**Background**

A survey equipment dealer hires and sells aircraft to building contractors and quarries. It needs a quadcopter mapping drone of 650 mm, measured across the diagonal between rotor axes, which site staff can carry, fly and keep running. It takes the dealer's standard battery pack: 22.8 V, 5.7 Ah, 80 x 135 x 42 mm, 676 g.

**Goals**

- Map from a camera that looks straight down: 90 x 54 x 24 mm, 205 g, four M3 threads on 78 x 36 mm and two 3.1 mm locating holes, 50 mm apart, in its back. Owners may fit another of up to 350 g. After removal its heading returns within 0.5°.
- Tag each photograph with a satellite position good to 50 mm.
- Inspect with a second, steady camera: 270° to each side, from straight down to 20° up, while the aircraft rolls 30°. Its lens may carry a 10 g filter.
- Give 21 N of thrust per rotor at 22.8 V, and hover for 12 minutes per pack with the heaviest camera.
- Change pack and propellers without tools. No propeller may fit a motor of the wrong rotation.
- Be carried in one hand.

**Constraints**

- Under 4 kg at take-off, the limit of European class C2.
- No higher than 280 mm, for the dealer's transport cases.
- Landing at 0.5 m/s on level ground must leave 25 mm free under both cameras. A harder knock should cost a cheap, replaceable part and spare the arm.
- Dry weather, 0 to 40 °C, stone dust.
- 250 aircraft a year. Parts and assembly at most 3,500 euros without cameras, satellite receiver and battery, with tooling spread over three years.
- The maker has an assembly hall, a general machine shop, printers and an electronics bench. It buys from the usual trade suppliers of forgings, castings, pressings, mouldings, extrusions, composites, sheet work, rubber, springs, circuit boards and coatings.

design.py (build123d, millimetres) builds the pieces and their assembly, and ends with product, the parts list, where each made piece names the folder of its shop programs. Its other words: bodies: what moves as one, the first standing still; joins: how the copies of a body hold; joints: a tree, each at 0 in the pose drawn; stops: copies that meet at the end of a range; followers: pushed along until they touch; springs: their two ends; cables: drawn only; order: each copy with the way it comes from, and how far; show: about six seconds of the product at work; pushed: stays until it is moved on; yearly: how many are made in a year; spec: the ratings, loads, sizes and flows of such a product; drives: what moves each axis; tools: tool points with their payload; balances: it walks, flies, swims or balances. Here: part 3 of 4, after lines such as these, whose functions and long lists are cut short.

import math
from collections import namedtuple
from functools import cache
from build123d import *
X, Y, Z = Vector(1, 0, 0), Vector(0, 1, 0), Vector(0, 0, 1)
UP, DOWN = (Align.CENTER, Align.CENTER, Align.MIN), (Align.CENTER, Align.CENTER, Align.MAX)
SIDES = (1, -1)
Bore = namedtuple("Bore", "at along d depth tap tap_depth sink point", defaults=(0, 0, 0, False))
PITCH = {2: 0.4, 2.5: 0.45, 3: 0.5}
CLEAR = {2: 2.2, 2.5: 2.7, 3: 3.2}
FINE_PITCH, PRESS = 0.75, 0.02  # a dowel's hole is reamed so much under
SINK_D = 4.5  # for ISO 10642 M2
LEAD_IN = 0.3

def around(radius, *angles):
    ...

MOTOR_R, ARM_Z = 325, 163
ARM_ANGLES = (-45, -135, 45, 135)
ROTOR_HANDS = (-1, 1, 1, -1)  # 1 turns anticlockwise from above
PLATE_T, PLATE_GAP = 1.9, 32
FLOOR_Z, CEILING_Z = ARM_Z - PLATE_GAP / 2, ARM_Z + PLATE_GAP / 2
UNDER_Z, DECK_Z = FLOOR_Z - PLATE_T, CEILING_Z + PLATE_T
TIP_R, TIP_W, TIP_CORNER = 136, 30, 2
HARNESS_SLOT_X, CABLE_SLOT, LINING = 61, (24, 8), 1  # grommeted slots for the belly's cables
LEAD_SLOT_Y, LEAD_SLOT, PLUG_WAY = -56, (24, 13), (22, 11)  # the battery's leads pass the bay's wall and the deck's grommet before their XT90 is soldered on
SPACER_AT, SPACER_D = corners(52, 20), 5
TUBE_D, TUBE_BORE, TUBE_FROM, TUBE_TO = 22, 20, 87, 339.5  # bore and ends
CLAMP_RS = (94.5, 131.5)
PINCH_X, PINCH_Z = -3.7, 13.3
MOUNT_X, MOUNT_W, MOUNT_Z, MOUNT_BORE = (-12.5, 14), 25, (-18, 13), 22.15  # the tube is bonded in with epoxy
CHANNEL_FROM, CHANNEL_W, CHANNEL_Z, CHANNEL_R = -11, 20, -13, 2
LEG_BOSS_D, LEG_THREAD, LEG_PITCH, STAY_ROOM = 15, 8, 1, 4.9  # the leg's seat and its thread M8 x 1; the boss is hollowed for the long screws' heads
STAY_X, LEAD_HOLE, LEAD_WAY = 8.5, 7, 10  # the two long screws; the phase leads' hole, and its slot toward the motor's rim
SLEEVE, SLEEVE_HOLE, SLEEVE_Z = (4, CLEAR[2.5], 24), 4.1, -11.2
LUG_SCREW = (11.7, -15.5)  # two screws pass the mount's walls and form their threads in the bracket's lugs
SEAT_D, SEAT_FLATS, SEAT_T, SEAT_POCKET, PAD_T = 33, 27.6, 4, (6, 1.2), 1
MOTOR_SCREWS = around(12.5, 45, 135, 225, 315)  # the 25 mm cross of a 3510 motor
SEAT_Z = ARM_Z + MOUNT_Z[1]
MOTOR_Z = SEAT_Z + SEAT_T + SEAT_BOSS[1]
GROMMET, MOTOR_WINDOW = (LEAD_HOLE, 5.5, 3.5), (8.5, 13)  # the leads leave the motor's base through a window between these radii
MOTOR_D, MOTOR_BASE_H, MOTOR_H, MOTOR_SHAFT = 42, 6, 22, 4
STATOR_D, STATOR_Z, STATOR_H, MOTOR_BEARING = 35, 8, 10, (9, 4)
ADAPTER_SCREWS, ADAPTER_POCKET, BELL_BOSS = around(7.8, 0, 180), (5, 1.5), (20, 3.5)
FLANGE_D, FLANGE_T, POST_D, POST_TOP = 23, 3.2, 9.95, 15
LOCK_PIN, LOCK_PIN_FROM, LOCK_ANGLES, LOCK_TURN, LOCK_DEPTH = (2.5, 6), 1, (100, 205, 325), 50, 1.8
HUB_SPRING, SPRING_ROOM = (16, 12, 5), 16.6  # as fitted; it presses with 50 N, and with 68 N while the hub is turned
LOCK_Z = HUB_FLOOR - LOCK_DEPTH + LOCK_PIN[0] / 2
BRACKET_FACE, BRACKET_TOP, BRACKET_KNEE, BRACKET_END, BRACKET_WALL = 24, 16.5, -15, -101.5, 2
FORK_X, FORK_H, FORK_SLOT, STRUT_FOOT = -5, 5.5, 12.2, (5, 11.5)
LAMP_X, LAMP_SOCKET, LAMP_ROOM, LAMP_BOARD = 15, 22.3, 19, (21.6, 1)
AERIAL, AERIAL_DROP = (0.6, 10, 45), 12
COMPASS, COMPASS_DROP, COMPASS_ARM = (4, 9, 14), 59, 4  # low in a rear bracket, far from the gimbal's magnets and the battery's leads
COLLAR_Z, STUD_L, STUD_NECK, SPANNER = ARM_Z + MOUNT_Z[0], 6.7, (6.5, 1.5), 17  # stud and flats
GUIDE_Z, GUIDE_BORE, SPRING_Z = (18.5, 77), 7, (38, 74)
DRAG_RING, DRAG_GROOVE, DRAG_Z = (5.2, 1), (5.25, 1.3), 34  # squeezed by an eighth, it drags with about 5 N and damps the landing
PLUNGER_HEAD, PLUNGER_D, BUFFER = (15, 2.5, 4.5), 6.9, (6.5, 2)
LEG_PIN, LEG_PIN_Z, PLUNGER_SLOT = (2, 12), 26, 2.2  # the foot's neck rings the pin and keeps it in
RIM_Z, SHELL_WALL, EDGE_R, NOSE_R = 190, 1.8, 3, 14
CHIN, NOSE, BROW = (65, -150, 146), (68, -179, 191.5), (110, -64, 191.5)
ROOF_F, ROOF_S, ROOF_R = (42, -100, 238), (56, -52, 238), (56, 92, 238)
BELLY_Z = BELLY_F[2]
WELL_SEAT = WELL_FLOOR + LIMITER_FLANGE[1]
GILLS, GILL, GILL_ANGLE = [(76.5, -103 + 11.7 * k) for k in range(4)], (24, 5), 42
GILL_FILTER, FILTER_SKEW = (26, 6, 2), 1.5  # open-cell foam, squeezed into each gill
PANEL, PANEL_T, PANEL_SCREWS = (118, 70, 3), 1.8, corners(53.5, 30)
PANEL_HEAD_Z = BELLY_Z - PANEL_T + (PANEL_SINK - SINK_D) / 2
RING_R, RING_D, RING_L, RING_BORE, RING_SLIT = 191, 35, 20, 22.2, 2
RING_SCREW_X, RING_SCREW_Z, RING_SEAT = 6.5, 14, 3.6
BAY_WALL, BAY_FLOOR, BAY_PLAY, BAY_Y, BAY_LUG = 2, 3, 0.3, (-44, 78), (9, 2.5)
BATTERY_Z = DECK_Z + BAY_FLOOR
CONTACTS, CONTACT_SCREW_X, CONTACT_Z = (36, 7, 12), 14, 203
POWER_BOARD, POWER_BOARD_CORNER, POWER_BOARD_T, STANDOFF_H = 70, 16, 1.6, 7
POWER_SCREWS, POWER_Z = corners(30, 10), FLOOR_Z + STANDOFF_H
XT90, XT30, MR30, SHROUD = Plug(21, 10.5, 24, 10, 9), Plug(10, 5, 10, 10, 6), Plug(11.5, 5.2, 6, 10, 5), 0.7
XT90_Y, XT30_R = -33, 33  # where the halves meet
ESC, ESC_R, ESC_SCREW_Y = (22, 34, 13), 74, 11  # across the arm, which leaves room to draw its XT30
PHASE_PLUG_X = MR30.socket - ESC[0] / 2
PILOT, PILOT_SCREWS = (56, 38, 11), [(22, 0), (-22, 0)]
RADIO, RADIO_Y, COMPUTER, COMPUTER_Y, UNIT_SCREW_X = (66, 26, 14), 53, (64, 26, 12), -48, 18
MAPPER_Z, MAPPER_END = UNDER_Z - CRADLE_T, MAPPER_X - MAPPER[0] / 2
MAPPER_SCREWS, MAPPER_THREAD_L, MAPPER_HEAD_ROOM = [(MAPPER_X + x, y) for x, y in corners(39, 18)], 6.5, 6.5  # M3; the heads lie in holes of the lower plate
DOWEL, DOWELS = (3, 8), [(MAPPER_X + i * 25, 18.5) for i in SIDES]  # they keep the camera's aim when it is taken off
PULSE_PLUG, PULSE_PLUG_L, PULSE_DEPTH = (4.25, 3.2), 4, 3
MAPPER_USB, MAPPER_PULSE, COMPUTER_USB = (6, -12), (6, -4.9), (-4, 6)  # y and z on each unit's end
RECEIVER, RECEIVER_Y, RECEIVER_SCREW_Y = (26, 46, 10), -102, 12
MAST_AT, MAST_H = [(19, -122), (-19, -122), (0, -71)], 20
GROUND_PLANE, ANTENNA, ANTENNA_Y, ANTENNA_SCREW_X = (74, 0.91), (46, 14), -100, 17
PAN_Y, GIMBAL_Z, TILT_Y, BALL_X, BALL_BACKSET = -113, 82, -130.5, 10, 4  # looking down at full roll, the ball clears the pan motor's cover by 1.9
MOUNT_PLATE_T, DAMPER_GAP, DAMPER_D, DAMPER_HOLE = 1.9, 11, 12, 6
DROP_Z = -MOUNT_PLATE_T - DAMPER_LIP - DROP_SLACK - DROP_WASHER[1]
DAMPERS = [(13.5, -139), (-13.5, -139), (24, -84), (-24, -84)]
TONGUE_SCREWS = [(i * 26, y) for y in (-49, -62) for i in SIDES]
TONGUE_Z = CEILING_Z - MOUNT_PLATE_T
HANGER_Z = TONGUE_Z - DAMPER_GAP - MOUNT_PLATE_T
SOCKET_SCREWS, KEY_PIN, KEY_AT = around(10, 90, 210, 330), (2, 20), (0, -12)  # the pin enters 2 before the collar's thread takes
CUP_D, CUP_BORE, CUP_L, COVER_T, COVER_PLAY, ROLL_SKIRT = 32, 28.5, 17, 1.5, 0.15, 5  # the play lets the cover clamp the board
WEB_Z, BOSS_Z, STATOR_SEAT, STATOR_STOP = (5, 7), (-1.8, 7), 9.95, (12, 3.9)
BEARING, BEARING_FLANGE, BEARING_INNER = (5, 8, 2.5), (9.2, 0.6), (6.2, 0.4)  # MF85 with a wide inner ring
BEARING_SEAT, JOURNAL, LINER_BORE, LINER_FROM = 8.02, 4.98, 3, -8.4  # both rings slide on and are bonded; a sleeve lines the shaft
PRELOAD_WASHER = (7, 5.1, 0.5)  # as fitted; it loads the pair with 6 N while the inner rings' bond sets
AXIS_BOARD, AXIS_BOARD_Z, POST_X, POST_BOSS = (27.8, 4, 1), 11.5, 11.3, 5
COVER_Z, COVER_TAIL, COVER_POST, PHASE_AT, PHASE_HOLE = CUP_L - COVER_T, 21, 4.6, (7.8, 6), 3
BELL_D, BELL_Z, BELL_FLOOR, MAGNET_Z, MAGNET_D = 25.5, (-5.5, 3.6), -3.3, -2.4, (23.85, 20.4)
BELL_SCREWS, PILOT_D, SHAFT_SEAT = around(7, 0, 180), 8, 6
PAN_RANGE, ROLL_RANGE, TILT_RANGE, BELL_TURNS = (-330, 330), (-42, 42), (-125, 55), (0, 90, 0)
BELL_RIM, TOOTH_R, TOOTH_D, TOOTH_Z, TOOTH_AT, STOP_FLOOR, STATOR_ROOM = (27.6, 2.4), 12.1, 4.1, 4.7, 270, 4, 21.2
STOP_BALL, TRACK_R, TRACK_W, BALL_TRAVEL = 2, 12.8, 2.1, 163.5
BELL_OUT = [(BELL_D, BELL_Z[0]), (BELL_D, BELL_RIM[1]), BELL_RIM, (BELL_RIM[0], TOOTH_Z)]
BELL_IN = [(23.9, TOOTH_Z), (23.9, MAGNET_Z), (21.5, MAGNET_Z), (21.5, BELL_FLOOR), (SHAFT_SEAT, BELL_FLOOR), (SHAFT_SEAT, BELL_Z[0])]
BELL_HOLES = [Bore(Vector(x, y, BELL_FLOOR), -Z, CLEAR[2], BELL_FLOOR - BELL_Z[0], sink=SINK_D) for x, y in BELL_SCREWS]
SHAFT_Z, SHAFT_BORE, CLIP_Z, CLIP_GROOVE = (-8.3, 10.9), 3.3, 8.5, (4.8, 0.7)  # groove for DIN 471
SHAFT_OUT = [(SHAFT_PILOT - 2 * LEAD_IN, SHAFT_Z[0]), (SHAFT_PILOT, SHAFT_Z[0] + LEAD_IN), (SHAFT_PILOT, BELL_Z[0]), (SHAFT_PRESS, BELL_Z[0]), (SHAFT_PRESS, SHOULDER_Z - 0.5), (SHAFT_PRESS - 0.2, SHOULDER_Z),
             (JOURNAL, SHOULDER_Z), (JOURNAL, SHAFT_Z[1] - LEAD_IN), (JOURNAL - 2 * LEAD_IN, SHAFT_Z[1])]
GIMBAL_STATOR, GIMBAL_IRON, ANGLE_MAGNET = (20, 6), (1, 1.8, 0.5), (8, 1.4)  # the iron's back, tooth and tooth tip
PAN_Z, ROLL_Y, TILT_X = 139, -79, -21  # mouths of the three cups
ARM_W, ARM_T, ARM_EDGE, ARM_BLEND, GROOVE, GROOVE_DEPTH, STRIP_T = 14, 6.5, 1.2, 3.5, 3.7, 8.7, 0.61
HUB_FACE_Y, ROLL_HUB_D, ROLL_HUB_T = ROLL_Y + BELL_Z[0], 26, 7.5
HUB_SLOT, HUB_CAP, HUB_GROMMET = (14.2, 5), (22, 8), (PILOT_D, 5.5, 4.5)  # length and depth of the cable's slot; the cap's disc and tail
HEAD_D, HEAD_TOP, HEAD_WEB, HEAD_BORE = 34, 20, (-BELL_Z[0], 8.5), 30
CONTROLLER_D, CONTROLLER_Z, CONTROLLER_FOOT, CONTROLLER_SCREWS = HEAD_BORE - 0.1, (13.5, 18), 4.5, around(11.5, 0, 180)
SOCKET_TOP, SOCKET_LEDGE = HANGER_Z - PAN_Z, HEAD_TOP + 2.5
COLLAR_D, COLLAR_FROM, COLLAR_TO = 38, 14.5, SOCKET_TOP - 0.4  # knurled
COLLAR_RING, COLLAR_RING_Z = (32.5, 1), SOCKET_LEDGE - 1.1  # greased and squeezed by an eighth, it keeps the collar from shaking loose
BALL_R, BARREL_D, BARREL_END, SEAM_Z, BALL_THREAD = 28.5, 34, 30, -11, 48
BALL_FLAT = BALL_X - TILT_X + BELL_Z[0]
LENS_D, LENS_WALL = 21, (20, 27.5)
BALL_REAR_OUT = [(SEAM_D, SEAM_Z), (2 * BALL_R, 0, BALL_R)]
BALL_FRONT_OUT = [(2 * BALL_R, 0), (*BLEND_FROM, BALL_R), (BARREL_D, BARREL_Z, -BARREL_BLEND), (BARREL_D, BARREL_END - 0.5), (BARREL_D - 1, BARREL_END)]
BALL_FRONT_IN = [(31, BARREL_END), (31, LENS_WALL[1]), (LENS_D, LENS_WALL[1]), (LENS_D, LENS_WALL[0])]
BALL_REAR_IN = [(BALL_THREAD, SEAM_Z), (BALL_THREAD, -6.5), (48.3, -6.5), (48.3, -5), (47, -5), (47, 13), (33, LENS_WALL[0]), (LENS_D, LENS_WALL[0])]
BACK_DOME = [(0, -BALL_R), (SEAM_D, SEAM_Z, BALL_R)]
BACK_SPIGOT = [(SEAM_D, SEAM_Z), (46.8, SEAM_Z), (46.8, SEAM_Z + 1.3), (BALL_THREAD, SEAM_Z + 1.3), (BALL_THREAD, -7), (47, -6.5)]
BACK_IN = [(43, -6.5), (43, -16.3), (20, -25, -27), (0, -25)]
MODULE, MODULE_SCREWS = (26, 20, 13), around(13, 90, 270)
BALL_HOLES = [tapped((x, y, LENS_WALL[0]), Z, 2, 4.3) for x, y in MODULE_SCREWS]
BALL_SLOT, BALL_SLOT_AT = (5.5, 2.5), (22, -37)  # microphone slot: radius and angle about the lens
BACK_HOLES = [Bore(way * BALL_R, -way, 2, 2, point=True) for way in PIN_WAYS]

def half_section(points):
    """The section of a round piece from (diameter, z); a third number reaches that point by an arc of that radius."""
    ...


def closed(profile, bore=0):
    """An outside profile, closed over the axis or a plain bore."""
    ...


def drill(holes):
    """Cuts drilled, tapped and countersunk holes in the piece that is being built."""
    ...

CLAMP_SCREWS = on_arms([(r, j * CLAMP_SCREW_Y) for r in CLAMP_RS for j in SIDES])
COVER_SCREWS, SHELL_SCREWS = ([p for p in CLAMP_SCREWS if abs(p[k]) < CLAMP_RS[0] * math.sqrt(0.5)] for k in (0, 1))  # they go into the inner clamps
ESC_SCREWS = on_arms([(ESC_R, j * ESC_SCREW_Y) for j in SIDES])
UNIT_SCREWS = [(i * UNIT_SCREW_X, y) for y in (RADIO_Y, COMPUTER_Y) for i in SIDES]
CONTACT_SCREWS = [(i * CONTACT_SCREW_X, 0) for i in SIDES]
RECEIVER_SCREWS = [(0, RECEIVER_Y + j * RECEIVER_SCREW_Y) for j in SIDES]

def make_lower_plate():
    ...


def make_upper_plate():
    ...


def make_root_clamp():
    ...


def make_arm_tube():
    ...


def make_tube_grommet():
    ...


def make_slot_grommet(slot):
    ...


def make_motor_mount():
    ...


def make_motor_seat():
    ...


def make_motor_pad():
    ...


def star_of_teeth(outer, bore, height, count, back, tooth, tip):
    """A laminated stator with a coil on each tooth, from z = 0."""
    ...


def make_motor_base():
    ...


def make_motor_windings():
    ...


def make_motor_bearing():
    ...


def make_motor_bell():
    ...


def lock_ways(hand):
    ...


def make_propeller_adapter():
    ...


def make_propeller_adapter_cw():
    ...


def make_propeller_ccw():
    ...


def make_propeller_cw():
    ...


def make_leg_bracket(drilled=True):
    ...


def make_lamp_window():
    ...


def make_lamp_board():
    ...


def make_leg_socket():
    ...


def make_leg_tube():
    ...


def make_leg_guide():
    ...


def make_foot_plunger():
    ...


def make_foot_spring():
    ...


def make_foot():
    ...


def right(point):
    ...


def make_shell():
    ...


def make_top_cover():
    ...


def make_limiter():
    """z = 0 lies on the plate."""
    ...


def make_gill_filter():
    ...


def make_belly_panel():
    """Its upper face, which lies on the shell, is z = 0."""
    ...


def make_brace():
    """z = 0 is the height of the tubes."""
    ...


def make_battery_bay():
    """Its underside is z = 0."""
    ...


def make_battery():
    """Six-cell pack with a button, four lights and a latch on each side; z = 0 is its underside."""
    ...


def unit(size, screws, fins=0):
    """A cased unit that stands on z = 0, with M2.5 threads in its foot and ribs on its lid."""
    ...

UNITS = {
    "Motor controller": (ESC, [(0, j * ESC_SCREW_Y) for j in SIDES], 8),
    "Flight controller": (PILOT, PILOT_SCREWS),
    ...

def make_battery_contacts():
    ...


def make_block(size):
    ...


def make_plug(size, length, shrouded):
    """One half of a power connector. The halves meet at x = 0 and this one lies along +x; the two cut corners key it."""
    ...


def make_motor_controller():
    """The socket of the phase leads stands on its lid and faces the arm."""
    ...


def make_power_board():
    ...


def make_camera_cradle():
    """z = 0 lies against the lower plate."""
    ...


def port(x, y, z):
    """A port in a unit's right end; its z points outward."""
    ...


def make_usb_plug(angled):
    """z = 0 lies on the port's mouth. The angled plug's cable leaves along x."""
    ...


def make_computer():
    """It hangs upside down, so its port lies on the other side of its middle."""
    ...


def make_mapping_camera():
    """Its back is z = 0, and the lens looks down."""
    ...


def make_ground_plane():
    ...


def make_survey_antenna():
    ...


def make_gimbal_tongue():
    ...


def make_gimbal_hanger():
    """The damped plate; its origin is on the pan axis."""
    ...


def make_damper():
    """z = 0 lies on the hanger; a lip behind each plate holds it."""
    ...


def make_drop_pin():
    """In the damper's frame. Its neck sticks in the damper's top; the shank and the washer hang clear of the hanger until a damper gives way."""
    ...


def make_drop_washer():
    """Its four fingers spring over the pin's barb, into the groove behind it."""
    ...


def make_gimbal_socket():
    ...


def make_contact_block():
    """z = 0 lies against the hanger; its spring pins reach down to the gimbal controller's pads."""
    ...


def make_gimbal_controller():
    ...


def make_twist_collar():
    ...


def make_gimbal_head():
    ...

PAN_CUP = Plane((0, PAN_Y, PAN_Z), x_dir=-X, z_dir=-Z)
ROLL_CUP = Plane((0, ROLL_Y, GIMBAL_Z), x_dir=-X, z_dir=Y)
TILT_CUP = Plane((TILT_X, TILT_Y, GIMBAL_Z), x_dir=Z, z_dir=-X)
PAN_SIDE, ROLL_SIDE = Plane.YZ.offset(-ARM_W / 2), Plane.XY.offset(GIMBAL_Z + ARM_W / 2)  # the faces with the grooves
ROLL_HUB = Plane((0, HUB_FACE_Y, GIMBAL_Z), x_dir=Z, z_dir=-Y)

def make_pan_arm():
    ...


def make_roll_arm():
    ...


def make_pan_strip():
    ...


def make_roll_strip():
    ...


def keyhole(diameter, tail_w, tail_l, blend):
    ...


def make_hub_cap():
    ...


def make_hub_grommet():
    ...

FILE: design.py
def make_motor_cover():
    """Its two posts hold the axis board down."""
    with BuildPart() as cover:
        with BuildSketch(Plane.XY.offset(COVER_Z)):
            add(keyhole(CUP_D, ARM_W, COVER_TAIL - 0.2, ARM_BLEND))
        extrude(amount=COVER_T)
        with Locations([(i * POST_X, 0, COVER_Z) for i in SIDES]):
            Cylinder(COVER_POST / 2, COVER_Z - AXIS_BOARD_Z - AXIS_BOARD[2], align=DOWN)
        drill([Bore(Vector(i * POST_X, 0, CUP_L), -Z, CLEAR[2], CUP_L - AXIS_BOARD_Z, sink=SINK_D) for i in SIDES])
    return cover.part


def make_axis_board():
    with BuildPart() as board:
        with BuildSketch():
            Circle(AXIS_BOARD[0] / 2)
            Circle(AXIS_BOARD[1] / 2, mode=Mode.SUBTRACT)
            with Locations([(i * POST_X, 0) for i in SIDES]):
                Circle(CLEAR[2] / 2, mode=Mode.SUBTRACT)
        extrude(amount=AXIS_BOARD[2])
    return board.part


def make_gimbal_bell():
    with BuildPart() as bell:
        revolve(half_section(BELL_OUT + BELL_IN))
        with BuildSketch(Plane.XY.offset(BELL_Z[1])):
            Circle(BELL_RIM[0])
            with Locations(around(TOOTH_R, TOOTH_AT)):
                Circle(TOOTH_D / 2, mode=Mode.SUBTRACT)
        extrude(amount=TOOTH_Z - BELL_Z[1], mode=Mode.SUBTRACT)
        drill(BELL_HOLES)
    return bell.part

def make_gimbal_shaft():
    with BuildPart() as shaft:
        revolve(half_section(closed(SHAFT_OUT, SHAFT_BORE)))
        revolve(half_section(closed([(SHAFT_SEAT, CLIP_Z), (SHAFT_SEAT, CLIP_Z + CLIP_GROOVE[1])], CLIP_GROOVE[0])), mode=Mode.SUBTRACT)
    return shaft.part


def make_gimbal_stator():
    with BuildPart() as stator:
        add(star_of_teeth(GIMBAL_STATOR[0], 10, GIMBAL_STATOR[1], 12, *GIMBAL_IRON))
    return stator.part


def make_ring(outer, bore, height):
    with BuildPart() as ring:
        Cylinder(outer / 2, height, align=UP)
        if bore:
            Hole(bore / 2)
    return ring.part


def make_bearing_outer():
    """The flange lies under z = 0."""
    with BuildPart() as ring:
        flange_d, flange_t = BEARING_FLANGE
        revolve(half_section(closed([(flange_d, -flange_t), (flange_d, 0), (BEARING[1], 0), (BEARING[1], BEARING[2] - flange_t)], BEARING_INNER[0] + 0.1)))
    return ring.part


def make_bearing_inner():
    with BuildPart() as ring:
        start = -BEARING_FLANGE[1] - BEARING_INNER[1]
        revolve(half_section(closed([(BEARING_INNER[0], start), (BEARING_INNER[0], start + BEARING[2] + 2 * BEARING_INNER[1])], BEARING[0])))
    return ring.part


def make_circlip():
    with BuildPart() as clip:
        inner = CLIP_GROOVE[0] / 2
        with BuildSketch():
            with Locations((0, 0.2)):
                Circle(inner + 0.9)
            with Locations([(i * 1.25, -inner - 1) for i in SIDES]):
                RectangleRounded(1.7, 2.8, 0.4)
            with Locations([(i * 1.25, -inner - 1.4) for i in SIDES]):
                Circle(0.5, mode=Mode.SUBTRACT)
            Circle(inner, mode=Mode.SUBTRACT)
            Rectangle(0.8, 10, align=(Align.CENTER, Align.MAX), mode=Mode.SUBTRACT)
        extrude(amount=0.6)
    return clip.part


def ball_slot():
    with BuildSketch() as sketch:
        with PolarLocations(BALL_SLOT_AT[0], 1, start_angle=BALL_SLOT_AT[1]):
            SlotOverall(*BALL_SLOT, rotation=90)
    return sketch.sketch


def make_ball_front():
    with BuildPart() as ball:
        revolve(half_section(BALL_REAR_OUT + BALL_FRONT_OUT[1:] + BALL_FRONT_IN + BALL_REAR_IN[-2::-1]))
        split(bisect_by=Plane.YZ.offset(-BALL_FLAT))
        with BuildSketch(Plane.YZ.offset(-BALL_FLAT)):
            with Locations((0, BALL_BACKSET)):
                Circle(PILOT_D / 2)
                with Locations(BELL_SCREWS):
                    Circle(1)  # M2
        extrude(amount=5, mode=Mode.SUBTRACT)
        extrude(ball_slot(), BARREL_END, mode=Mode.SUBTRACT)
        drill(BALL_HOLES)
    return ball.part


def make_ball_back():
    with BuildPart() as back:
        revolve(half_section(BACK_DOME + BACK_SPIGOT[1:] + BACK_IN))
        drill(BACK_HOLES)
    return back.part


def make_camera_module():
    """Lens, sensor and inertial unit; z = 0 lies against the ball's front wall."""
    with BuildPart() as module:
        top = LENS_WALL[1] - LENS_WALL[0] - 0.2
        revolve(half_section([(0, 0), (LENS_D - 0.1, 0), (LENS_D - 0.1, top), (19, top), (14, top - 2), (0, top - 0.6, 18)]))
        with BuildSketch():
            SlotCenterToCenter(2 * MODULE_SCREWS[0][1], 5, rotation=90)
            Circle(12)
            with Locations(MODULE_SCREWS):
                Circle(CLEAR[2] / 2, mode=Mode.SUBTRACT)
        extrude(amount=-1.5)
        Cylinder(8, 18, align=DOWN)
        with Locations((0, 0, -14)):
            Box(*MODULE, align=DOWN)
    return module.part


# ---------------------------------------------------------------- standard parts
def screw(d, length, head, key):
    """A screw from its head's profile; the shank points to -z."""
    with BuildPart() as body:
        revolve(half_section(closed([(0.76 * d, -length), (d, 0.12 * d - length), *head])))
        with BuildSketch(Plane.XY.offset(head[-1][1])):
            RegularPolygon(key / 2, 6, major_radius=False)
        extrude(amount=-0.55 * (head[-1][1] - head[0][1]), mode=Mode.SUBTRACT)
    return body.part


def make_cap_screw(d, length):
    head, key = {2: (3.8, 1.5), 2.5: (4.5, 2)}[d]
    return screw(d, length, [(d, 0), (head, 0), (head, 0.9 * d), (head - 0.2 * d, d)], key)


def make_button_screw(d, length):
    head, high, key = {2.5: (4.7, 1.4, 1.5), 3: (5.7, 1.65, 2)}[d]
    return screw(d, length, [(d, 0), (head, 0), (head, 0.15 * high), (1.25 * key, high, 0.55 * head)], key)


def make_countersunk_screw(d, length):
    return screw(d, length, [(d, (d - SINK_D) / 2), (SINK_D, 0)], 1.3)


def make_tapping_screw(d, length):
    return screw(d, length, [(d, 0), (4.2, 0), (4.2, 1), (2.8, 1.8)], 1.5)


def make_lock_nut():
    with BuildPart() as nut:
        with BuildSketch():
            RegularPolygon(2.5, 6, major_radius=False)
        extrude(amount=2)
        revolve(half_section(closed([(4.7, 2), (4.7, 2.4), (4, 2.75)])))
        Hole(1.25)
    return nut.part


def make_ball(d):
    with BuildPart() as ball:
        Sphere(d / 2)
    return ball.part


def make_dowel(d, length):
    with BuildPart() as pin:
        Cylinder(d / 2, length, align=UP)
        chamfer(pin.edges().filter_by(GeomType.CIRCLE), d / 10)
    return pin.part


def make_insert(d, length):
    with BuildPart() as insert:
        Cylinder(d / 2 + 0.5, length, align=DOWN)
        Hole(d / 2)
    return insert.part


def make_o_ring(bore, cord):
    with BuildPart() as ring:
        Torus((bore + cord) / 2, cord / 2)
    return ring.part


# ---------------------------------------------------------------- places
def facing(point, way):
    """The place of a screw whose head lies at the point and looks that way."""
    return Location(Plane(point, z_dir=way))


def row(points, z, way=Z):
    return [facing((x, y, z), way) for x, y in points]


def in_gill(x, y):
    """The places of a gill's filter, in the middle of the cover's wall: left, and turned over on the right."""
    brow = Vector(BROW)
    facets = [(Vector(ROOF_F) - brow).cross(Vector(corner) - brow).normalized() * i for corner, i in zip((NOSE, ROOF_S), SIDES)]
    middle = Vector(x, y, min((n.dot(brow - Vector(x, y)) - SHELL_WALL / 2) / n.Z for n in facets))
    up = (facets[0] + facets[1]).normalized()
    along, half = Y.rotate(Axis.Z, GILL_ANGLE).cross(up), up * GILL_FILTER[2] / 2
    return [Location(Plane(middle - half, along, up)), Location(Plane(*[right(tuple(v)) for v in (middle + half, along, -up)]))]


ARMS = [Rot(0, 0, angle) * Pos(0, 0, ARM_Z) for angle in ARM_ANGLES]
CLAMPS = [arm * Pos(r, 0, 0) for arm in ARMS for r in CLAMP_RS]
ENDS = [arm * Pos(MOTOR_R, 0, 0) for arm in ARMS]
LEGS = [end * Pos(0, 0, -ARM_Z) for end in ENDS]
MOTORS = [leg * Pos(0, 0, MOTOR_Z) for leg in LEGS]
ROTORS = [motor * Pos(0, 0, MOTOR_H) for motor in MOTORS]
RINGS = [(arm * Pos(RING_R, 0, 0), side) for arm, side in zip(ARMS[2:], (-1, 1))]
CUPS = [Location(cup) for cup in (PAN_CUP, ROLL_CUP, TILT_CUP)]
BELLS = [cup * Rot(0, 0, turn) for cup, turn in zip(CUPS, BELL_TURNS)]
BEARINGS = [cup * seat for cup in CUPS for seat in (Pos(0, 0, BOSS_Z[0]), Pos(0, 0, BOSS_Z[1]) * Rot(180, 0, 0))]
SLOTS = [Pos(i * HARNESS_SLOT_X, 0, UNDER_Z) * Rot(0, 0, 90) for i in SIDES]
HEAD = Pos(0, PAN_Y, PAN_Z)
BALL = Pos(BALL_X, TILT_Y + BALL_BACKSET, GIMBAL_Z) * Rot(90, 0, 0)
CAMERA_PORT, PULSE_PORT = (Location(port(MAPPER_END, y, MAPPER_Z + z)) for y, z in (MAPPER_USB, MAPPER_PULSE))
COMPUTER_PORT = Location(port(-COMPUTER[0] / 2, COMPUTER_Y + COMPUTER_USB[0], UNDER_Z - COMPUTER_USB[1]))
MAST_Z = CEILING_Z + MAST_H
ANTENNA_Z = MAST_Z + GROUND_PLANE[1]
POWER_TOP, PILOT_Z = POWER_Z + POWER_BOARD_T, CEILING_Z - PILOT[2] / 2
BAY_WALL_Y = BAY_Y[0] + BAY_WALL
STRUT_LEAN = math.degrees(math.atan2(BRACKET_FACE - STRUT_FOOT[1], BRACKET_KNEE - BRACKET_END))
STRUT = Pos(BRACKET_FACE - BRACKET_WALL, 0, BRACKET_KNEE) * Rot(0, STRUT_LEAN, 0)
AERIAL_SEAT, COMPASS_SEAT = (STRUT * Pos(-size[0] / 2, 0, -drop - size[2]) for size, drop in ((AERIAL, AERIAL_DROP), (COMPASS, COMPASS_DROP)))
INLET = Pos(0, XT90_Y, POWER_TOP) * Rot(0, 0, -90)
OUTLETS = [Rot(0, 0, angle) * Pos(XT30_R, 0, POWER_TOP) for angle in ARM_ANGLES]
ESCS = [Rot(0, 0, angle) * Pos(ESC_R, 0, FLOOR_Z) for angle in ARM_ANGLES]
DAMPER_SEATS = row(DAMPERS, TONGUE_Z - DAMPER_GAP)

if __name__ == "__main__":
    clamp, tube, mount, seat, pad = make_root_clamp(), make_arm_tube(), make_motor_mount(), make_motor_seat(), make_motor_pad()
    base, windings, motor_bearing, motor_bell = make_motor_base(), make_motor_windings(), make_motor_bearing(), make_motor_bell()
    adapter, wave_spring, lock_pin = {1: make_propeller_adapter(), -1: make_propeller_adapter_cw()}, make_ring(*HUB_SPRING), make_dowel(*LOCK_PIN)
    propeller = {1: make_propeller_ccw(), -1: make_propeller_cw()}
    bracket, window, lamp_board, aerial = make_leg_bracket(), make_lamp_window(), make_lamp_board(), make_block(AERIAL)
    leg_socket, leg_tube, guide, plunger = make_leg_socket(), make_leg_tube(), make_leg_guide(), make_foot_plunger()
    spring, buffer, leg_pin, foot = make_foot_spring(), make_o_ring(*BUFFER), make_dowel(*LEG_PIN), make_foot()
    units = {name: unit(*sizes) for name, sizes in UNITS.items()}
    controller, phase_plug = make_motor_controller(), make_plug(MR30, MR30.plug, True)
    xt30_socket, xt30_plug = make_plug(XT30, XT30.socket, False), make_plug(XT30, XT30.plug, True)
    drag_ring, limiter, drop_pin, drop_washer = make_o_ring(*DRAG_RING), make_limiter(), make_drop_pin(), make_drop_washer()
    spacer, standoff, mast = (make_ring(SPACER_D, 2.5, length) for length in (PLATE_GAP, STANDOFF_H, MAST_H))
    damper, bell, shaft, stator, cover, axis_board = make_damper(), make_gimbal_bell(), make_gimbal_shaft(), make_gimbal_stator(), make_motor_cover(), make_axis_board()
    magnet, angle_magnet = make_ring(*MAGNET_D, BELL_Z[1] - MAGNET_Z), make_ring(ANGLE_MAGNET[0], BEARING[0] + 0.05, ANGLE_MAGNET[1])
    outer_ring, inner_ring, circlip, preload_washer = make_bearing_outer(), make_bearing_inner(), make_circlip(), make_ring(*PRELOAD_WASHER)
    grommet, liner = make_ring(*GROMMET), make_ring(SHAFT_BORE - 0.04, LINER_BORE, SHAFT_Z[1] - LINER_FROM)
    sleeve, tube_grommet, slot_grommet, lock_nut, gill_filter = make_ring(*SLEEVE), make_tube_grommet(), make_slot_grommet(CABLE_SLOT), make_lock_nut(), make_gill_filter()
    button = {length: make_button_screw(2.5, length) for length in (5, 6, 8)}
    sunk = {length: make_countersunk_screw(2, length) for length in (5, 10, 12)}
    cap = {size: make_cap_screw(*size) for size in ((2, 5), (2.5, 8), (2.5, 20), (2.5, 30))}
    button_m3, tapping_screw, panel_insert = make_button_screw(3, 8), make_tapping_screw(2.2, 9.5), make_insert(2, 3)

    assembly = Compound(children=[
        Pos(0, 0, UNDER_Z) * make_lower_plate(),  # Lower plate
        Pos(0, 0, CEILING_Z) * make_upper_plate(),  # Upper plate
        *[place * clamp for place in CLAMPS],  # Root clamp
        *[place * button[6] for place in row([p for p in CLAMP_SCREWS if p not in SHELL_SCREWS], UNDER_Z, -Z)],  # Lower clamp screw
        *[place * button[6] for place in row([p for p in CLAMP_SCREWS if p not in COVER_SCREWS], DECK_Z)],  # Upper clamp screw
        *[place * facing((PINCH_X, TIP_W / 2, PINCH_Z), Y) * cap[2.5, 20] for place in CLAMPS],  # Pinch screw
        *[place * facing((0, TIP_W / 2, 0), Y) * button[6] for place in CLAMPS],  # Tube lock screw
        *[place * spacer for place in row(SPACER_AT, FLOOR_Z)],  # Frame spacer
        *[arm * Pos(TUBE_FROM, 0, 0) * tube for arm in ARMS],  # Arm tube
        *[arm * facing((TUBE_FROM, 0, 0), X) * tube_grommet for arm in ARMS],  # Tube grommet
        *[place * slot_grommet for place in SLOTS],  # Slot grommet
        Pos(0, LEAD_SLOT_Y, CEILING_Z) * make_slot_grommet(LEAD_SLOT),  # Deck grommet

        *[end * mount for end in ENDS],  # Motor mount
        *[leg * Pos(0, 0, SEAT_Z) * seat for leg in LEGS],  # Motor seat
        *[leg * Pos(0, 0, SEAT_Z + SEAT_T) * pad for leg in LEGS],  # Motor pad
        *[leg * Pos(0, 0, SEAT_Z - GROMMET[2]) * grommet for leg in LEGS],  # Lead grommet
        *[end * Pos(i * STAY_X, 0, MOUNT_Z[1] - SLEEVE[2]) * sleeve for end in ENDS for i in SIDES],  # Stay sleeve
        *[end * facing((i * STAY_X, 0, CHANNEL_Z), -Z) * cap[2.5, 30] for end in ENDS for i in SIDES],  # Stay screw
        *[leg * place * button_m3 for leg in LEGS for place in row(MOTOR_SCREWS, SEAT_Z + SEAT_POCKET[1], -Z)],  # Motor screw
        *[motor * base for motor in MOTORS],  # Motor base
        *[motor * Pos(0, 0, STATOR_Z) * windings for motor in MOTORS],  # Motor windings
        *[motor * Pos(0, 0, z) * motor_bearing for motor in MOTORS for z in (3, STATOR_Z + STATOR_H - MOTOR_BEARING[1])],  # Motor bearing
        *[motor * motor_bell for motor in MOTORS],  # Motor bell
        *[rotor * adapter[hand] for rotor, hand in zip(ROTORS, ROTOR_HANDS) if hand > 0],  # Propeller adapter
        *[rotor * adapter[hand] for rotor, hand in zip(ROTORS, ROTOR_HANDS) if hand < 0],  # Propeller adapter cw
        *[rotor * place * button[5] for rotor in ROTORS for place in row(ADAPTER_SCREWS, FLANGE_T - ADAPTER_POCKET[1])],  # Adapter screw
        *[rotor * Pos(0, 0, FLANGE_T) * wave_spring for rotor in ROTORS],  # Hub spring
        *[rotor * facing(way * LOCK_PIN_FROM + Z * LOCK_Z, way) * lock_pin for rotor, hand in zip(ROTORS, ROTOR_HANDS) for way in lock_ways(hand)],  # Lock pin
        *[rotor * propeller[hand] for rotor, hand in zip(ROTORS, ROTOR_HANDS) if hand > 0],  # Propeller ccw
        *[rotor * propeller[hand] for rotor, hand in zip(ROTORS, ROTOR_HANDS) if hand < 0],  # Propeller cw

        *[end * bracket for end in ENDS],  # Leg bracket
        *[end * facing((LUG_SCREW[0], j * MOUNT_W / 2, LUG_SCREW[1]), j * Y) * tapping_screw for end in ENDS for j in SIDES],  # Bracket screw
        *[end * Location(Plane.YZ.offset(BRACKET_FACE)) * window for end in ENDS],  # Lamp window
        *[end * Location(Plane.YZ.offset(LAMP_X)) * lamp_board for end in ENDS],  # Lamp board
        *[end * AERIAL_SEAT * aerial for end in ENDS],  # Aerial strip
        ENDS[COMPASS_ARM - 1] * COMPASS_SEAT * make_block(COMPASS),  # Compass
        *[leg * leg_socket for leg in LEGS],  # Leg socket
        *[leg * leg_tube for leg in LEGS],  # Leg tube
        *[leg * guide for leg in LEGS],  # Leg guide
        *[leg * Pos(0, 0, SPRING_Z[0]) * spring for leg in LEGS],  # Foot spring
        *[leg * plunger for leg in LEGS],  # Foot plunger
        *[leg * Pos(0, 0, PLUNGER_HEAD[2] + BUFFER[1] / 2) * buffer for leg in LEGS],  # Foot buffer
        *[leg * Pos(0, 0, DRAG_Z) * drag_ring for leg in LEGS],  # Drag ring
        *[leg * facing((0, -LEG_PIN[1] / 2, LEG_PIN_Z), Y) * leg_pin for leg in LEGS],  # Leg pin
        *[leg * foot for leg in LEGS],  # Foot

        make_shell(),  # Shell
        *[place * cap[2.5, 8] for place in row(SHELL_SCREWS, UNDER_Z - WELL_SEAT, -Z)],  # Shell screw
        make_top_cover(),  # Top cover
        *[place * gill_filter for gill in GILLS for place in in_gill(*gill)],  # Gill filter
        *[place * cap[2.5, 8] for place in row(COVER_SCREWS, DECK_Z + WELL_SEAT)],  # Cover screw
        *[place * limiter for place in row(SHELL_SCREWS, UNDER_Z, -Z) + row(COVER_SCREWS, DECK_Z)],  # Well sleeve
        Pos(0, 0, BELLY_Z) * make_belly_panel(),  # Belly panel
        *[place * panel_insert for place in row(PANEL_SCREWS, BELLY_Z, -Z)],  # Panel insert
        *[place * sunk[5] for place in row(PANEL_SCREWS, PANEL_HEAD_Z, -Z)],  # Panel screw
        Pos(0, 0, ARM_Z) * make_brace(),  # Brace
        *[ring * facing((i * RING_SCREW_X, side * RING_SEAT, RING_SCREW_Z), side * Y) * tapping_screw for ring, side in RINGS for i in SIDES],  # Brace screw

        Pos(0, 0, DECK_Z) * make_battery_bay(),  # Battery bay
        *[place * button[8] for place in row(SPACER_AT, DECK_Z + BAY_LUG[1])],  # Bay screw
        Location(Plane((0, BAY_WALL_Y, CONTACT_Z), x_dir=X, z_dir=Y)) * make_battery_contacts(),  # Battery contacts
        *[facing((i * CONTACT_SCREW_X, BAY_Y[0], CONTACT_Z), -Y) * button[6] for i in SIDES],  # Contact screw
        Pos(0, 0, BATTERY_Z) * make_battery(),  # Battery
        Pos(0, 0, POWER_Z) * make_power_board(),  # Power board
        *[place * standoff for place in row(POWER_SCREWS, FLOOR_Z)],  # Board standoff
        *[place * button[5] for place in row(POWER_SCREWS, UNDER_Z, -Z)],  # Standoff screw
        *[place * button[5] for place in row(POWER_SCREWS, POWER_TOP)],  # Board screw
        INLET * Rot(0, 0, 180) * make_plug(XT90, XT90.socket, True),  # Battery socket
        INLET * make_plug(XT90, XT90.plug, False),  # Battery plug
        *[place * Rot(0, 0, 180) * xt30_socket for place in OUTLETS],  # Controller socket
        *[place * xt30_plug for place in OUTLETS],  # Controller plug
        *[place * controller for place in ESCS],  # Motor controller
        *[place * Pos(PHASE_PLUG_X, 0, ESC[2]) * phase_plug for place in ESCS],  # Phase plug
        *[place * button[6] for place in row(ESC_SCREWS, UNDER_Z, -Z)],  # Controller screw
        Pos(0, 0, CEILING_Z) * Rot(180, 0, 0) * units["Flight controller"],  # Flight controller
        *[place * button[6] for place in row(PILOT_SCREWS, DECK_Z)],  # Pilot screw
        Pos(0, RADIO_Y, UNDER_Z) * Rot(180, 0, 0) * units["Radio"],  # Radio
        Pos(0, COMPUTER_Y, UNDER_Z) * Rot(180, 0, 0) * make_computer(),  # Computer
        COMPUTER_PORT * make_usb_plug(False),  # Computer plug
        *[place * button[6] for place in row(UNIT_SCREWS, FLOOR_Z)],  # Unit screw
        Pos(0, 0, UNDER_Z) * make_camera_cradle(),  # Camera cradle
        *[place * button[8] for place in row(SPACER_AT, MAPPER_Z, -Z)],  # Cradle screw
        Pos(0, 0, MAPPER_Z) * make_mapping_camera(),  # Mapping camera
        *[place * button_m3 for place in row(MAPPER_SCREWS, UNDER_Z)],  # Camera screw
        *[place * make_dowel(*DOWEL) for place in row(DOWELS, UNDER_Z, -Z)],  # Camera dowel
        CAMERA_PORT * make_usb_plug(True),  # Camera plug
        PULSE_PORT * Pos(0, 0, -PULSE_DEPTH) * make_block((*PULSE_PLUG, PULSE_PLUG_L)),  # Pulse plug
        Pos(0, RECEIVER_Y, CEILING_Z) * units["Receiver"],  # Receiver
        *[place * button[6] for place in row(RECEIVER_SCREWS + MAST_AT, TONGUE_Z, -Z)],  # Survey screw
        *[place * mast for place in row(MAST_AT, CEILING_Z)],  # Mast spacer
        Pos(0, ANTENNA_Y, MAST_Z) * make_ground_plane(),  # Ground plane
        *[place * button[5] for place in row(MAST_AT, ANTENNA_Z)],  # Mast screw
        Pos(0, ANTENNA_Y, ANTENNA_Z) * make_survey_antenna(),  # Survey antenna
        *[facing((i * ANTENNA_SCREW_X, ANTENNA_Y, MAST_Z), -Z) * button[5] for i in SIDES],  # Antenna screw

        Pos(0, 0, TONGUE_Z) * make_gimbal_tongue(),  # Gimbal tongue
        *[place * button[8] for place in row(TONGUE_SCREWS, DECK_Z)],  # Tongue screw
        *[place * lock_nut for place in row(TONGUE_SCREWS, TONGUE_Z, -Z)],  # Tongue nut
        *[place * damper for place in DAMPER_SEATS],  # Damper
        *[place * drop_pin for place in DAMPER_SEATS],  # Drop pin
        *[place * Pos(0, 0, DROP_Z) * drop_washer for place in DAMPER_SEATS],  # Drop washer
        Pos(0, PAN_Y, HANGER_Z) * make_gimbal_hanger(),  # Gimbal hanger
        HEAD * make_gimbal_socket(),  # Gimbal socket
        *[HEAD * place * button[6] for place in row(SOCKET_SCREWS, SOCKET_TOP + MOUNT_PLATE_T)],  # Socket screw
        HEAD * Pos(0, 0, SOCKET_TOP) * make_contact_block(),  # Contact block
        HEAD * make_twist_collar(),  # Twist collar
        HEAD * Pos(0, 0, COLLAR_RING_Z) * make_o_ring(*COLLAR_RING),  # Collar ring
        HEAD * make_gimbal_head(),  # Gimbal head
        HEAD * Pos(*KEY_AT, HEAD_WEB[0]) * make_dowel(*KEY_PIN),  # Key pin
        HEAD * make_gimbal_controller(),  # Gimbal controller
        *[HEAD * place * sunk[12] for place in row(CONTROLLER_SCREWS, CONTROLLER_Z[1])],  # Head screw
        *[place * bell for place in BELLS],  # Gimbal bell
        *[place * shaft for place in BELLS],  # Gimbal shaft
        *[place * Pos(0, 0, LINER_FROM) * liner for place in BELLS],  # Cable bush
        *[place * Pos(0, 0, MAGNET_Z) * magnet for place in BELLS],  # Gimbal rotor
        *[place * Pos(x, y, BELL_FLOOR) * sunk[5] for place in BELLS for x, y in BELL_SCREWS],  # Bell screw
        *[cup * Pos(0, 0, STATOR_STOP[1] - GIMBAL_STATOR[1]) * stator for cup in CUPS],  # Gimbal stator
        *[place * outer_ring for place in BEARINGS],  # Bearing outer
        *[place * inner_ring for place in BEARINGS],  # Bearing inner
        *[cup * Pos(0, 0, CLIP_Z - PRELOAD_WASHER[2]) * preload_washer for cup in CUPS],  # Preload washer
        *[cup * Pos(0, 0, CLIP_Z) * circlip for cup in CUPS],  # Circlip
        *[cup * Pos(0, 0, SHAFT_Z[1] - LEAD_IN - ANGLE_MAGNET[1]) * angle_magnet for cup in CUPS],  # Angle magnet
        *[cup * Pos(0, 0, AXIS_BOARD_Z + AXIS_BOARD[2]) * Rot(0, 180, 0) * axis_board for cup in CUPS],  # Axis board
        *[cup * cover for cup in CUPS],  # Motor cover
        *[cup * Pos(i * POST_X, 0, CUP_L) * sunk[10] for cup in CUPS for i in SIDES],  # Cup screw
        make_pan_arm(),  # Pan arm

        CUPS[0] * Pos(*around(TRACK_R, TOOTH_AT - 180)[0], WEB_Z[0]) * make_ball(STOP_BALL),  # Stop ball
        Location(PAN_SIDE.offset(-STRIP_T)) * make_pan_strip(),  # Pan strip
        make_roll_arm(),  # Roll arm
        Location(ROLL_SIDE) * make_roll_strip(),  # Roll strip
        Location(ROLL_HUB.offset(ROLL_HUB_T - HUB_GROMMET[2])) * make_hub_grommet(),  # Hub grommet
        Location(ROLL_HUB.offset(ROLL_HUB_T)) * make_hub_cap(),  # Hub cap
        BALL * make_ball_front(),  # Ball front
        BALL * make_ball_back(),  # Ball back
        BALL * Pos(0, 0, LENS_WALL[0]) * make_camera_module(),  # Camera module
        *[BALL * place * cap[2, 5] for place in row(MODULE_SCREWS, LENS_WALL[0] - 1.5, -Z)],  # Module screw
    ])


# ---------------------------------------------------------------- the product
GRAPHITE, NYLON, ANODISED, WHITE, DARK_STEEL = "#3c3d40 plastic", "#343436 plastic", "#303134 anodised", "#f2f2f2 paint", "blackened steel"
GIMBAL_GREY = "#3c3d40 paint"
ALLOY, HARD_ALLOY = "aluminium 6061-T6", "aluminium 7075-T6"
LIFT_MOTOR, GIMBAL_MOTOR = "brushless outrunner motor 3510, 350 KV, 22.8 V, 20 A, shaft 4", "frameless gimbal motor 20 x 6, 12 slots, 14 poles, 12 V, 8 ohm, 0.03 N m, 1.4 A peak"
MINI_BEARING = "flanged ball bearing MF85ZZ 5 x 8 x 2.5, wide inner ring"
ARM_NUMBERS = (1, 2, 3, 4)


def made(name, material, finish, **more):
    return {name: {"folder": name.lower().replace(" ", "_"), "material": material, "finish": finish, **more}}


def bought(name, what, material, finish, grams, **more):
    return {name: {"bought": what, "material": material, "finish": finish, "grams": grams, **more}}


def standard(what, *names, finish=DARK_STEEL):
    return {name: {"bought": what, "finish": finish} for name in names}


def thread(d, start, end, male=False, pitch=None):
    return {"male": male, "d": d, "pitch": pitch or PITCH[d], "from": list(start), "to": list(end)}


def fine(d, z0, z1, male=False):
    return [thread(d, (0, 0, z0), (0, 0, z1), male, FINE_PITCH)]


def threads_at(points, d, z0, z1):
    return [thread(d, (x, y, z0), (x, y, z1)) for x, y in points]


def cased(name, what, grams):
    return bought(name, what, "aluminium and FR4", "#2a2a2c paint", grams, threads=threads_at(UNITS[name][1], 2.5, 0, 5))


def round_spacer(name, length):
    return bought(name, f"aluminium round spacer M2.5 x {length}, threaded, outside 5", "aluminium", ANODISED, round(0.042 * length, 2), threads=threads_at([(0, 0)], 2.5, 0, length))


PIECES = {
    **made("Lower plate", ALLOY, ANODISED), **made("Upper plate", ALLOY, ANODISED), **made("Root clamp", ALLOY, ANODISED),
    **made("Motor mount", ALLOY, ANODISED, threads=[thread(LEG_THREAD, (0, 0, MOUNT_Z[0]), (0, 0, -MOUNT_BORE / 2), pitch=LEG_PITCH)]), **made("Motor seat", ALLOY, ANODISED), **made("Motor pad", "rubber EPDM", "black rubber"),
    **made("Propeller adapter", ALLOY, ANODISED), **made("Propeller adapter cw", ALLOY, ANODISED),
    **made("Propeller ccw", "PA6-GF30", "#242426 plastic"), **made("Propeller cw", "PA6-GF30", "#242426 plastic"),
    **made("Leg bracket", "PA6-GF30", GRAPHITE), **made("Lamp window", "PC", "#d0d0d0 plastic"), **made("Lamp board", "FR4", "green"),
    **made("Leg socket", HARD_ALLOY, ANODISED, threads=[thread(LEG_THREAD, (0, 0, COLLAR_Z + STUD_NECK[1]), (0, 0, COLLAR_Z + STUD_L), True, LEG_PITCH)]), **made("Leg guide", "acetal (POM)", NYLON),
    **made("Foot plunger", HARD_ALLOY, "aluminium"), **made("Foot spring", "stainless steel 304", "stainless steel"), **made("Foot", "rubber EPDM", "#38383a rubber"),
    **made("Shell", "ASA", WHITE, inside="#202022 paint"), **made("Top cover", "ASA", WHITE, inside="#202022 paint"), **made("Belly panel", "PA12", GRAPHITE), **made("Brace", "PA12", WHITE),
    **made("Battery bay", "PA12", NYLON), **made("Power board", "FR4", "green"), **made("Camera cradle", "aluminium 5052-H32", ANODISED), **made("Ground plane", "aluminium 5052-H32", ANODISED),
    **made("Gimbal tongue", ALLOY, ANODISED), **made("Gimbal hanger", ALLOY, ANODISED), **made("Gimbal socket", ALLOY, ANODISED),
    **made("Twist collar", ALLOY, ANODISED, threads=fine(HEAD_D, COLLAR_FROM, SOCKET_LEDGE - 2)), **made("Gimbal head", ALLOY, ANODISED, threads=fine(HEAD_D, 15, HEAD_TOP, True)),
    **made("Gimbal bell", ALLOY, ANODISED), **made("Gimbal shaft", "stainless steel 420", "stainless steel"), **made("Axis board", "FR4", "green"), **made("Motor cover", ALLOY, GIMBAL_GREY),
    **made("Pan arm", "aluminium A356", GIMBAL_GREY), **made("Roll arm", "aluminium A356", GIMBAL_GREY),
    **made("Pan strip", "aluminium 5052-H32", GIMBAL_GREY), **made("Roll strip", "aluminium 5052-H32", GIMBAL_GREY), **made("Hub cap", "aluminium 5052-H32", GIMBAL_GREY),
    **made("Ball front", ALLOY, GIMBAL_GREY, threads=fine(BALL_THREAD, SEAM_Z, -6.5)), **made("Ball back", ALLOY, GIMBAL_GREY, threads=fine(BALL_THREAD, SEAM_Z + 1.3, -6.5, True)),
    **made("Gill filter", "foam", "#58585a rubber"),

    **bought("Arm tube", "roll-wrapped carbon fibre tube 22 x 20, cut and drilled by its supplier", "carbon fibre laminate", "#4a4b4e plastic", 25.8),
    **bought("Leg tube", "roll-wrapped carbon fibre tube 12 x 10, cut and drilled by its supplier", "carbon fibre laminate", GRAPHITE, 6.5),
    **bought("Motor base", LIFT_MOTOR, "aluminium", ANODISED, 19, threads=threads_at(MOTOR_SCREWS, 3, 0, 4.8)),
    **bought("Motor windings", LIFT_MOTOR, "copper on silicon steel", "copper", 44), **bought("Motor bearing", LIFT_MOTOR, "bearing steel", "steel", 1),
    **bought("Motor bell", LIFT_MOTOR, "aluminium, steel and magnets", ANODISED, 41, threads=threads_at(ADAPTER_SCREWS, 2.5, MOTOR_H, MOTOR_H - BELL_BOSS[1])),
    **bought("Battery", "lithium polymer battery pack 6S 22.8 V 5.7 Ah, with protection board, thermistor, power button and latches", "cells in a hard case", NYLON, 676),
    **bought("Battery contacts", "blade battery connector, 70 A, with two signal contacts", "nylon and brass", NYLON, 9, threads=threads_at(CONTACT_SCREWS, 2.5, 0, 5)),
    **cased("Motor controller", "sensorless brushless speed controller 26 V, 20 A a phase, sine drive, with input current limit set to 16 A, heat spreader and MR30 socket", 28),
    **cased("Flight controller", "flight controller 5 V with inertial sensors and barometer, CAN and serial ports", 52),
    **cased("Radio", "control and video link air unit 9 to 30 V, four aerial ports", 62), **cased("Computer", "single-board survey computer 9 to 30 V in a ribbed case, with a current-limited USB-C port", 48),
    **cased("Receiver", "dual-band RTK satellite receiver 5 V with event input", 26),
    **bought("Survey antenna", "dual-band survey patch antenna 46 x 14", "ceramic in plastic", NYLON, 48, threads=threads_at([(i * ANTENNA_SCREW_X, 0) for i in SIDES], 2.5, 0, 5)),
    **bought("Compass", "three-axis compass module 5 V, CAN, self-adhesive", "potted board", NYLON, 2),
    **bought("Aerial strip", "printed dipole aerial 2.4 GHz, self-adhesive", "polyimide", NYLON, 0.6),
    **bought("Mapping camera", "mapping camera 20 MP, 1 inch sensor, 5 V, with lens, USB-C port, shutter output and four M3 in its back", "magnesium and glass", "#4a4a4c paint", 205,
             threads=threads_at(MAPPER_SCREWS, 3, 0, -MAPPER_THREAD_L)),
    **bought("Computer plug", "straight USB-C cable plug, 3 A", "steel in plastic", NYLON, 2), **bought("Camera plug", "angled USB-C cable plug, 3 A", "steel in plastic", NYLON, 2),
    **bought("Pulse plug", "two-way cable plug with friction lock, PicoBlade 1.25 mm", "nylon and brass", "white plastic", 0.1),
    **bought("Battery socket", "XT90 right-angle board socket, 90 A", "nylon and brass", "yellow plastic", 9), **bought("Battery plug", "XT90 cable plug, 90 A", "nylon and brass", "yellow plastic", 7),
    **bought("Controller socket", "XT30 right-angle board socket, 30 A", "nylon and brass", "yellow plastic", 1.4), **bought("Controller plug", "XT30 cable plug, 30 A", "nylon and brass", "yellow plastic", 1.1),
    **bought("Phase plug", "MR30 three-pole cable plug, 30 A", "nylon and brass", "yellow plastic", 1.4),
    **round_spacer("Frame spacer", PLATE_GAP), **round_spacer("Board standoff", STANDOFF_H), **round_spacer("Mast spacer", MAST_H),
    **bought("Damper", "rubber damping ball 12 x 11 for 6 mm holes", "silicone", "#58585a rubber", 1.1),
    **bought("Drop pin", "anti-drop pin 2 x 22.5 for damping balls", "nylon", NYLON, 0.2), **bought("Drop washer", "push-on washer 9 x 2 x 1 with four spring fingers, for an anti-drop pin", "nylon", NYLON, 0.07, flexible=True),
    **bought("Hub spring", "crest-to-crest wave spring 16 x 12 with shim ends, free length 10, 10 N/mm", "stainless spring steel", "stainless steel", 1.2),
    **bought("Preload washer", "wave washer 7 x 5.1 for miniature bearings, free height 0.9, 15 N/mm", "stainless spring steel", "stainless steel", 0.02),
    **bought("Well sleeve", "knurled and flanged compression limiter for M2.5, 2 long, for a 3.8 hole", "steel", "steel", 0.1),
    **bought("Stay sleeve", "plain steel spacer sleeve 4 x 2.7 x 24", "steel", "steel", 1.3),
    **bought("Tube grommet", "flanged cable bush for a 20 mm bore", "silicone", "black rubber", 0.4), **bought("Slot grommet", "oval grommet for a 24 x 8 slot in a 2 mm panel", "silicone", "black rubber", 0.4),
    **bought("Deck grommet", "oval grommet for a 24 x 13 slot in a 2 mm panel", "silicone", "black rubber", 0.5), **bought("Hub grommet", "split sleeve grommet 8 x 5.5 x 4.5", "silicone", "black rubber", 0.1),
    **bought("Lead grommet", "sleeve grommet 7 x 5.5 x 3.5", "silicone", "black rubber", 0.1), **bought("Cable bush", "thin-wall tubing 3.3 x 3, cut to length", "polyimide", "#b06a1e plastic", 0.04),
    **bought("Contact block", "spring contact block, 10 ways, 2 A", "plastic and brass", NYLON, 1.5),
    **bought("Gimbal controller", "three-axis gimbal controller 12 V, round, with contact pads above and keyed sockets below", "potted board", NYLON, 5.5),
    **bought("Gimbal stator", GIMBAL_MOTOR, "copper on silicon steel", "copper", 9), **bought("Gimbal rotor", GIMBAL_MOTOR, "magnets in a steel ring", "steel", 5.3),
    **bought("Bearing outer", MINI_BEARING, "bearing steel", "steel", 0.35), **bought("Bearing inner", MINI_BEARING, "bearing steel", "steel", 0.25),
    **bought("Circlip", "shaft circlip DIN 471 5 x 0.6, groove 4.8 x 0.7", "spring steel", DARK_STEEL, 0.09, flexible=True),
    **bought("Angle magnet", "ring magnet 8 x 5 x 1.4, magnetised across", "neodymium", "nickel", 0.3),
    **bought("Camera module", "camera module 12 MP, 1/2.3 inch sensor, 94 degree lens, with inertial sensor", "glass and boards", "#18181a plastic", 24),

    # Screws in metal have a dry locking patch, which does not craze the ASA; the leg sockets' studs and the ball's back are set with compound.
    **standard("ISO7380 M2.5x5", "Adapter screw", "Board screw", "Standoff screw", "Mast screw", "Antenna screw"), **standard("ISO10511 M2.5", "Tongue nut", finish="steel"),
    **standard("ISO7380 M2.5x6", "Lower clamp screw", "Upper clamp screw", "Tube lock screw", "Contact screw", "Controller screw", "Pilot screw", "Unit screw", "Survey screw", "Socket screw"),
    **standard("ISO7380 M2.5x8", "Bay screw", "Cradle screw", "Tongue screw"), **standard("ISO7380 M3x8", "Motor screw", "Camera screw"),
    **standard("ISO4762 M2x5", "Module screw"), **standard("ISO4762 M2.5x8", "Shell screw", "Cover screw"),
    **standard("ISO4762 M2.5x20", "Pinch screw"), **standard("ISO4762 M2.5x30", "Stay screw"),
    **standard("ISO10642 M2x5", "Panel screw", "Bell screw"), **standard("ISO10642 M2x10", "Cup screw"), **standard("ISO10642 M2x12", "Head screw"),
    **standard("TAPPING 2.2x9.5", "Brace screw", "Bracket screw"), **standard("INSERT M2x3", "Panel insert", finish="brass"),
    **standard("ISO2338 2.5x6", "Lock pin", finish="steel"), **standard("ISO2338 2x12", "Leg pin", finish="steel"), **standard("ISO2338 2x20", "Key pin", finish="steel"),
    **standard("ISO2338 3x8", "Camera dowel", finish="steel"), **standard("ORING 6.5x2", "Foot buffer", finish="black rubber"), **standard("ORING 5.2x1", "Drag ring", finish="black rubber"),
    **standard("ORING 32.5x1", "Collar ring", finish="black rubber"), **standard("BALL 2", "Stop ball", finish="steel"),
}


def nth(n, *names, each=1):
    """The copies of these pieces that belong to arm or gimbal axis n."""
    return [f"{name}-{(n - 1) * each + k + 1}" for name in names for k in range(each)]


def every(name, count):
    return nth(1, name, each=count)


def propeller_of(n):
    hand = ROTOR_HANDS[n - 1]
    return f"Propeller {'ccw' if hand > 0 else 'cw'}-{ROTOR_HANDS[:n].count(hand)}"


def adapter_of(n):
    hand = ROTOR_HANDS[n - 1]
    return f"Propeller adapter{'' if hand > 0 else ' cw'}-{ROTOR_HANDS[:n].count(hand)}"


def stator_side(n):
    return nth(n, "Gimbal stator", "Axis board", "Motor cover") + nth(n, "Bearing outer", "Cup screw", each=2)


def rotor_side(n):
    return nth(n, "Gimbal bell", "Gimbal shaft", "Cable bush", "Gimbal rotor", "Preload washer", "Circlip", "Angle magnet") + nth(n, "Bearing inner", "Bell screw", each=2)


def at(place, *point):
    return [round(v, 2) for v in (place * Pos(*point)).position]


def turned(place, way):
    return [round(v, 4) for v in (place * Pos(way)).position - place.position]


BODIES = {
    "frame": ["Lower plate-1"],
    **{f"rotor {n}": nth(n, "Motor bell", "Hub spring") + nth(n, "Lock pin", each=3) + nth(n, "Adapter screw", each=2) + [adapter_of(n), propeller_of(n)] for n in ARM_NUMBERS},
    **{f"foot {n}": nth(n, "Foot plunger", "Foot buffer", "Drag ring", "Foot") for n in ARM_NUMBERS},
    "pan arm": ["Pan arm-1", "Pan strip-1", *stator_side(1), *stator_side(2)],
    "stop ball": ["Stop ball-1"],
    "roll arm": ["Roll arm-1", "Roll strip-1", "Hub cap-1", "Hub grommet-1", *rotor_side(2), *stator_side(3)],
    "ball": ["Ball front-1", "Ball back-1", "Camera module-1", *every("Module screw", 2), *rotor_side(3)],
}

JOINS = [["Battery-1", "Battery bay-1", "snap"], ["Battery socket-1", "Power board-1", "solder"], ["Battery plug-1", "Battery socket-1", "press"],
         ["Compass-1", f"Leg bracket-{COMPASS_ARM}", "glue"], ["Contact block-1", "Gimbal socket-1", "glue"], ["Key pin-1", "Gimbal head-1", "press"],
         ["Pan strip-1", "Pan arm-1", "glue"], ["Roll strip-1", "Roll arm-1", "glue"], ["Hub cap-1", "Roll arm-1", "glue"], ["Brace-1", "Arm tube-3", "clamp"], ["Brace-1", "Arm tube-4", "clamp"],
         ["Computer plug-1", "Computer-1", "press"], ["Camera plug-1", "Mapping camera-1", "press"], ["Pulse plug-1", "Mapping camera-1", "press"],
         *[[dowel, "Camera cradle-1", "press"] for dowel in every("Camera dowel", 2)], *[[foam, "Top cover-1", "glue"] for foam in every("Gill filter", 8)]]
for n in ARM_NUMBERS:
    JOINS += [[*nth(n, a, b), how] for a, b, how in (("Motor mount", "Arm tube", "glue"), ("Lamp window", "Leg bracket", "glue"), ("Aerial strip", "Leg bracket", "glue"), ("Lamp board", "Leg bracket", "glue"),
                                                    ("Tube grommet", "Arm tube", "press"), ("Lead grommet", "Motor mount", "press"), ("Leg tube", "Leg socket", "glue"), ("Leg pin", "Leg tube", "press"),
                                                    ("Foot buffer", "Foot plunger", "press"), ("Foot", "Foot plunger", "snap"), ("Controller plug", "Controller socket", "press"),
                                                    ("Phase plug", "Motor controller", "press"), ("Drop pin", "Damper", "press"))]
    JOINS += [[clamp, f"Arm tube-{n}", "clamp"] for clamp in nth(n, "Root clamp", each=2)]
    JOINS += [[sleeve, f"Motor mount-{n}", "glue"] for sleeve in nth(n, "Stay sleeve", each=2)]
    JOINS += [[pin, adapter_of(n), "press"] for pin in nth(n, "Lock pin", each=3)]
    JOINS += [[f"Panel insert-{n}", "Shell-1", "press"]]  # knurled, and melted in with a hot tip
    JOINS += [[f"Well sleeve-{n}", "Shell-1", "press"], [f"Well sleeve-{n + 4}", "Top cover-1", "press"]]
    JOINS += [[f"Controller socket-{n}", "Power board-1", "solder"], [f"Damper-{n}", "Gimbal tongue-1", "snap"], [f"Damper-{n}", "Gimbal hanger-1", "snap"]]
for n, arm in enumerate(("Pan arm-1", "Pan arm-1", "Roll arm-1"), 1):
    JOINS += [[*nth(n, a, b), "glue"] for a, b in (("Gimbal rotor", "Gimbal bell"), ("Angle magnet", "Gimbal shaft"), ("Cable bush", "Gimbal shaft"))]
    JOINS += [[*nth(n, "Gimbal shaft", "Gimbal bell"), "press"], [f"Gimbal stator-{n}", arm, "glue"]]
    JOINS += [[ring, arm, "glue"] for ring in nth(n, "Bearing outer", each=2)] + [[ring, f"Gimbal shaft-{n}", "glue"] for ring in nth(n, "Bearing inner", each=2)]


# ---- Order of assembly
def put(copies, way=None, travel=30, **more):
    return {"put": copies if isinstance(copies, list) else [copies], **({"from": list(way), "travel": travel} if way else {}), **more}


def group(name, *steps):
    return {"group": name, "steps": list(steps)}
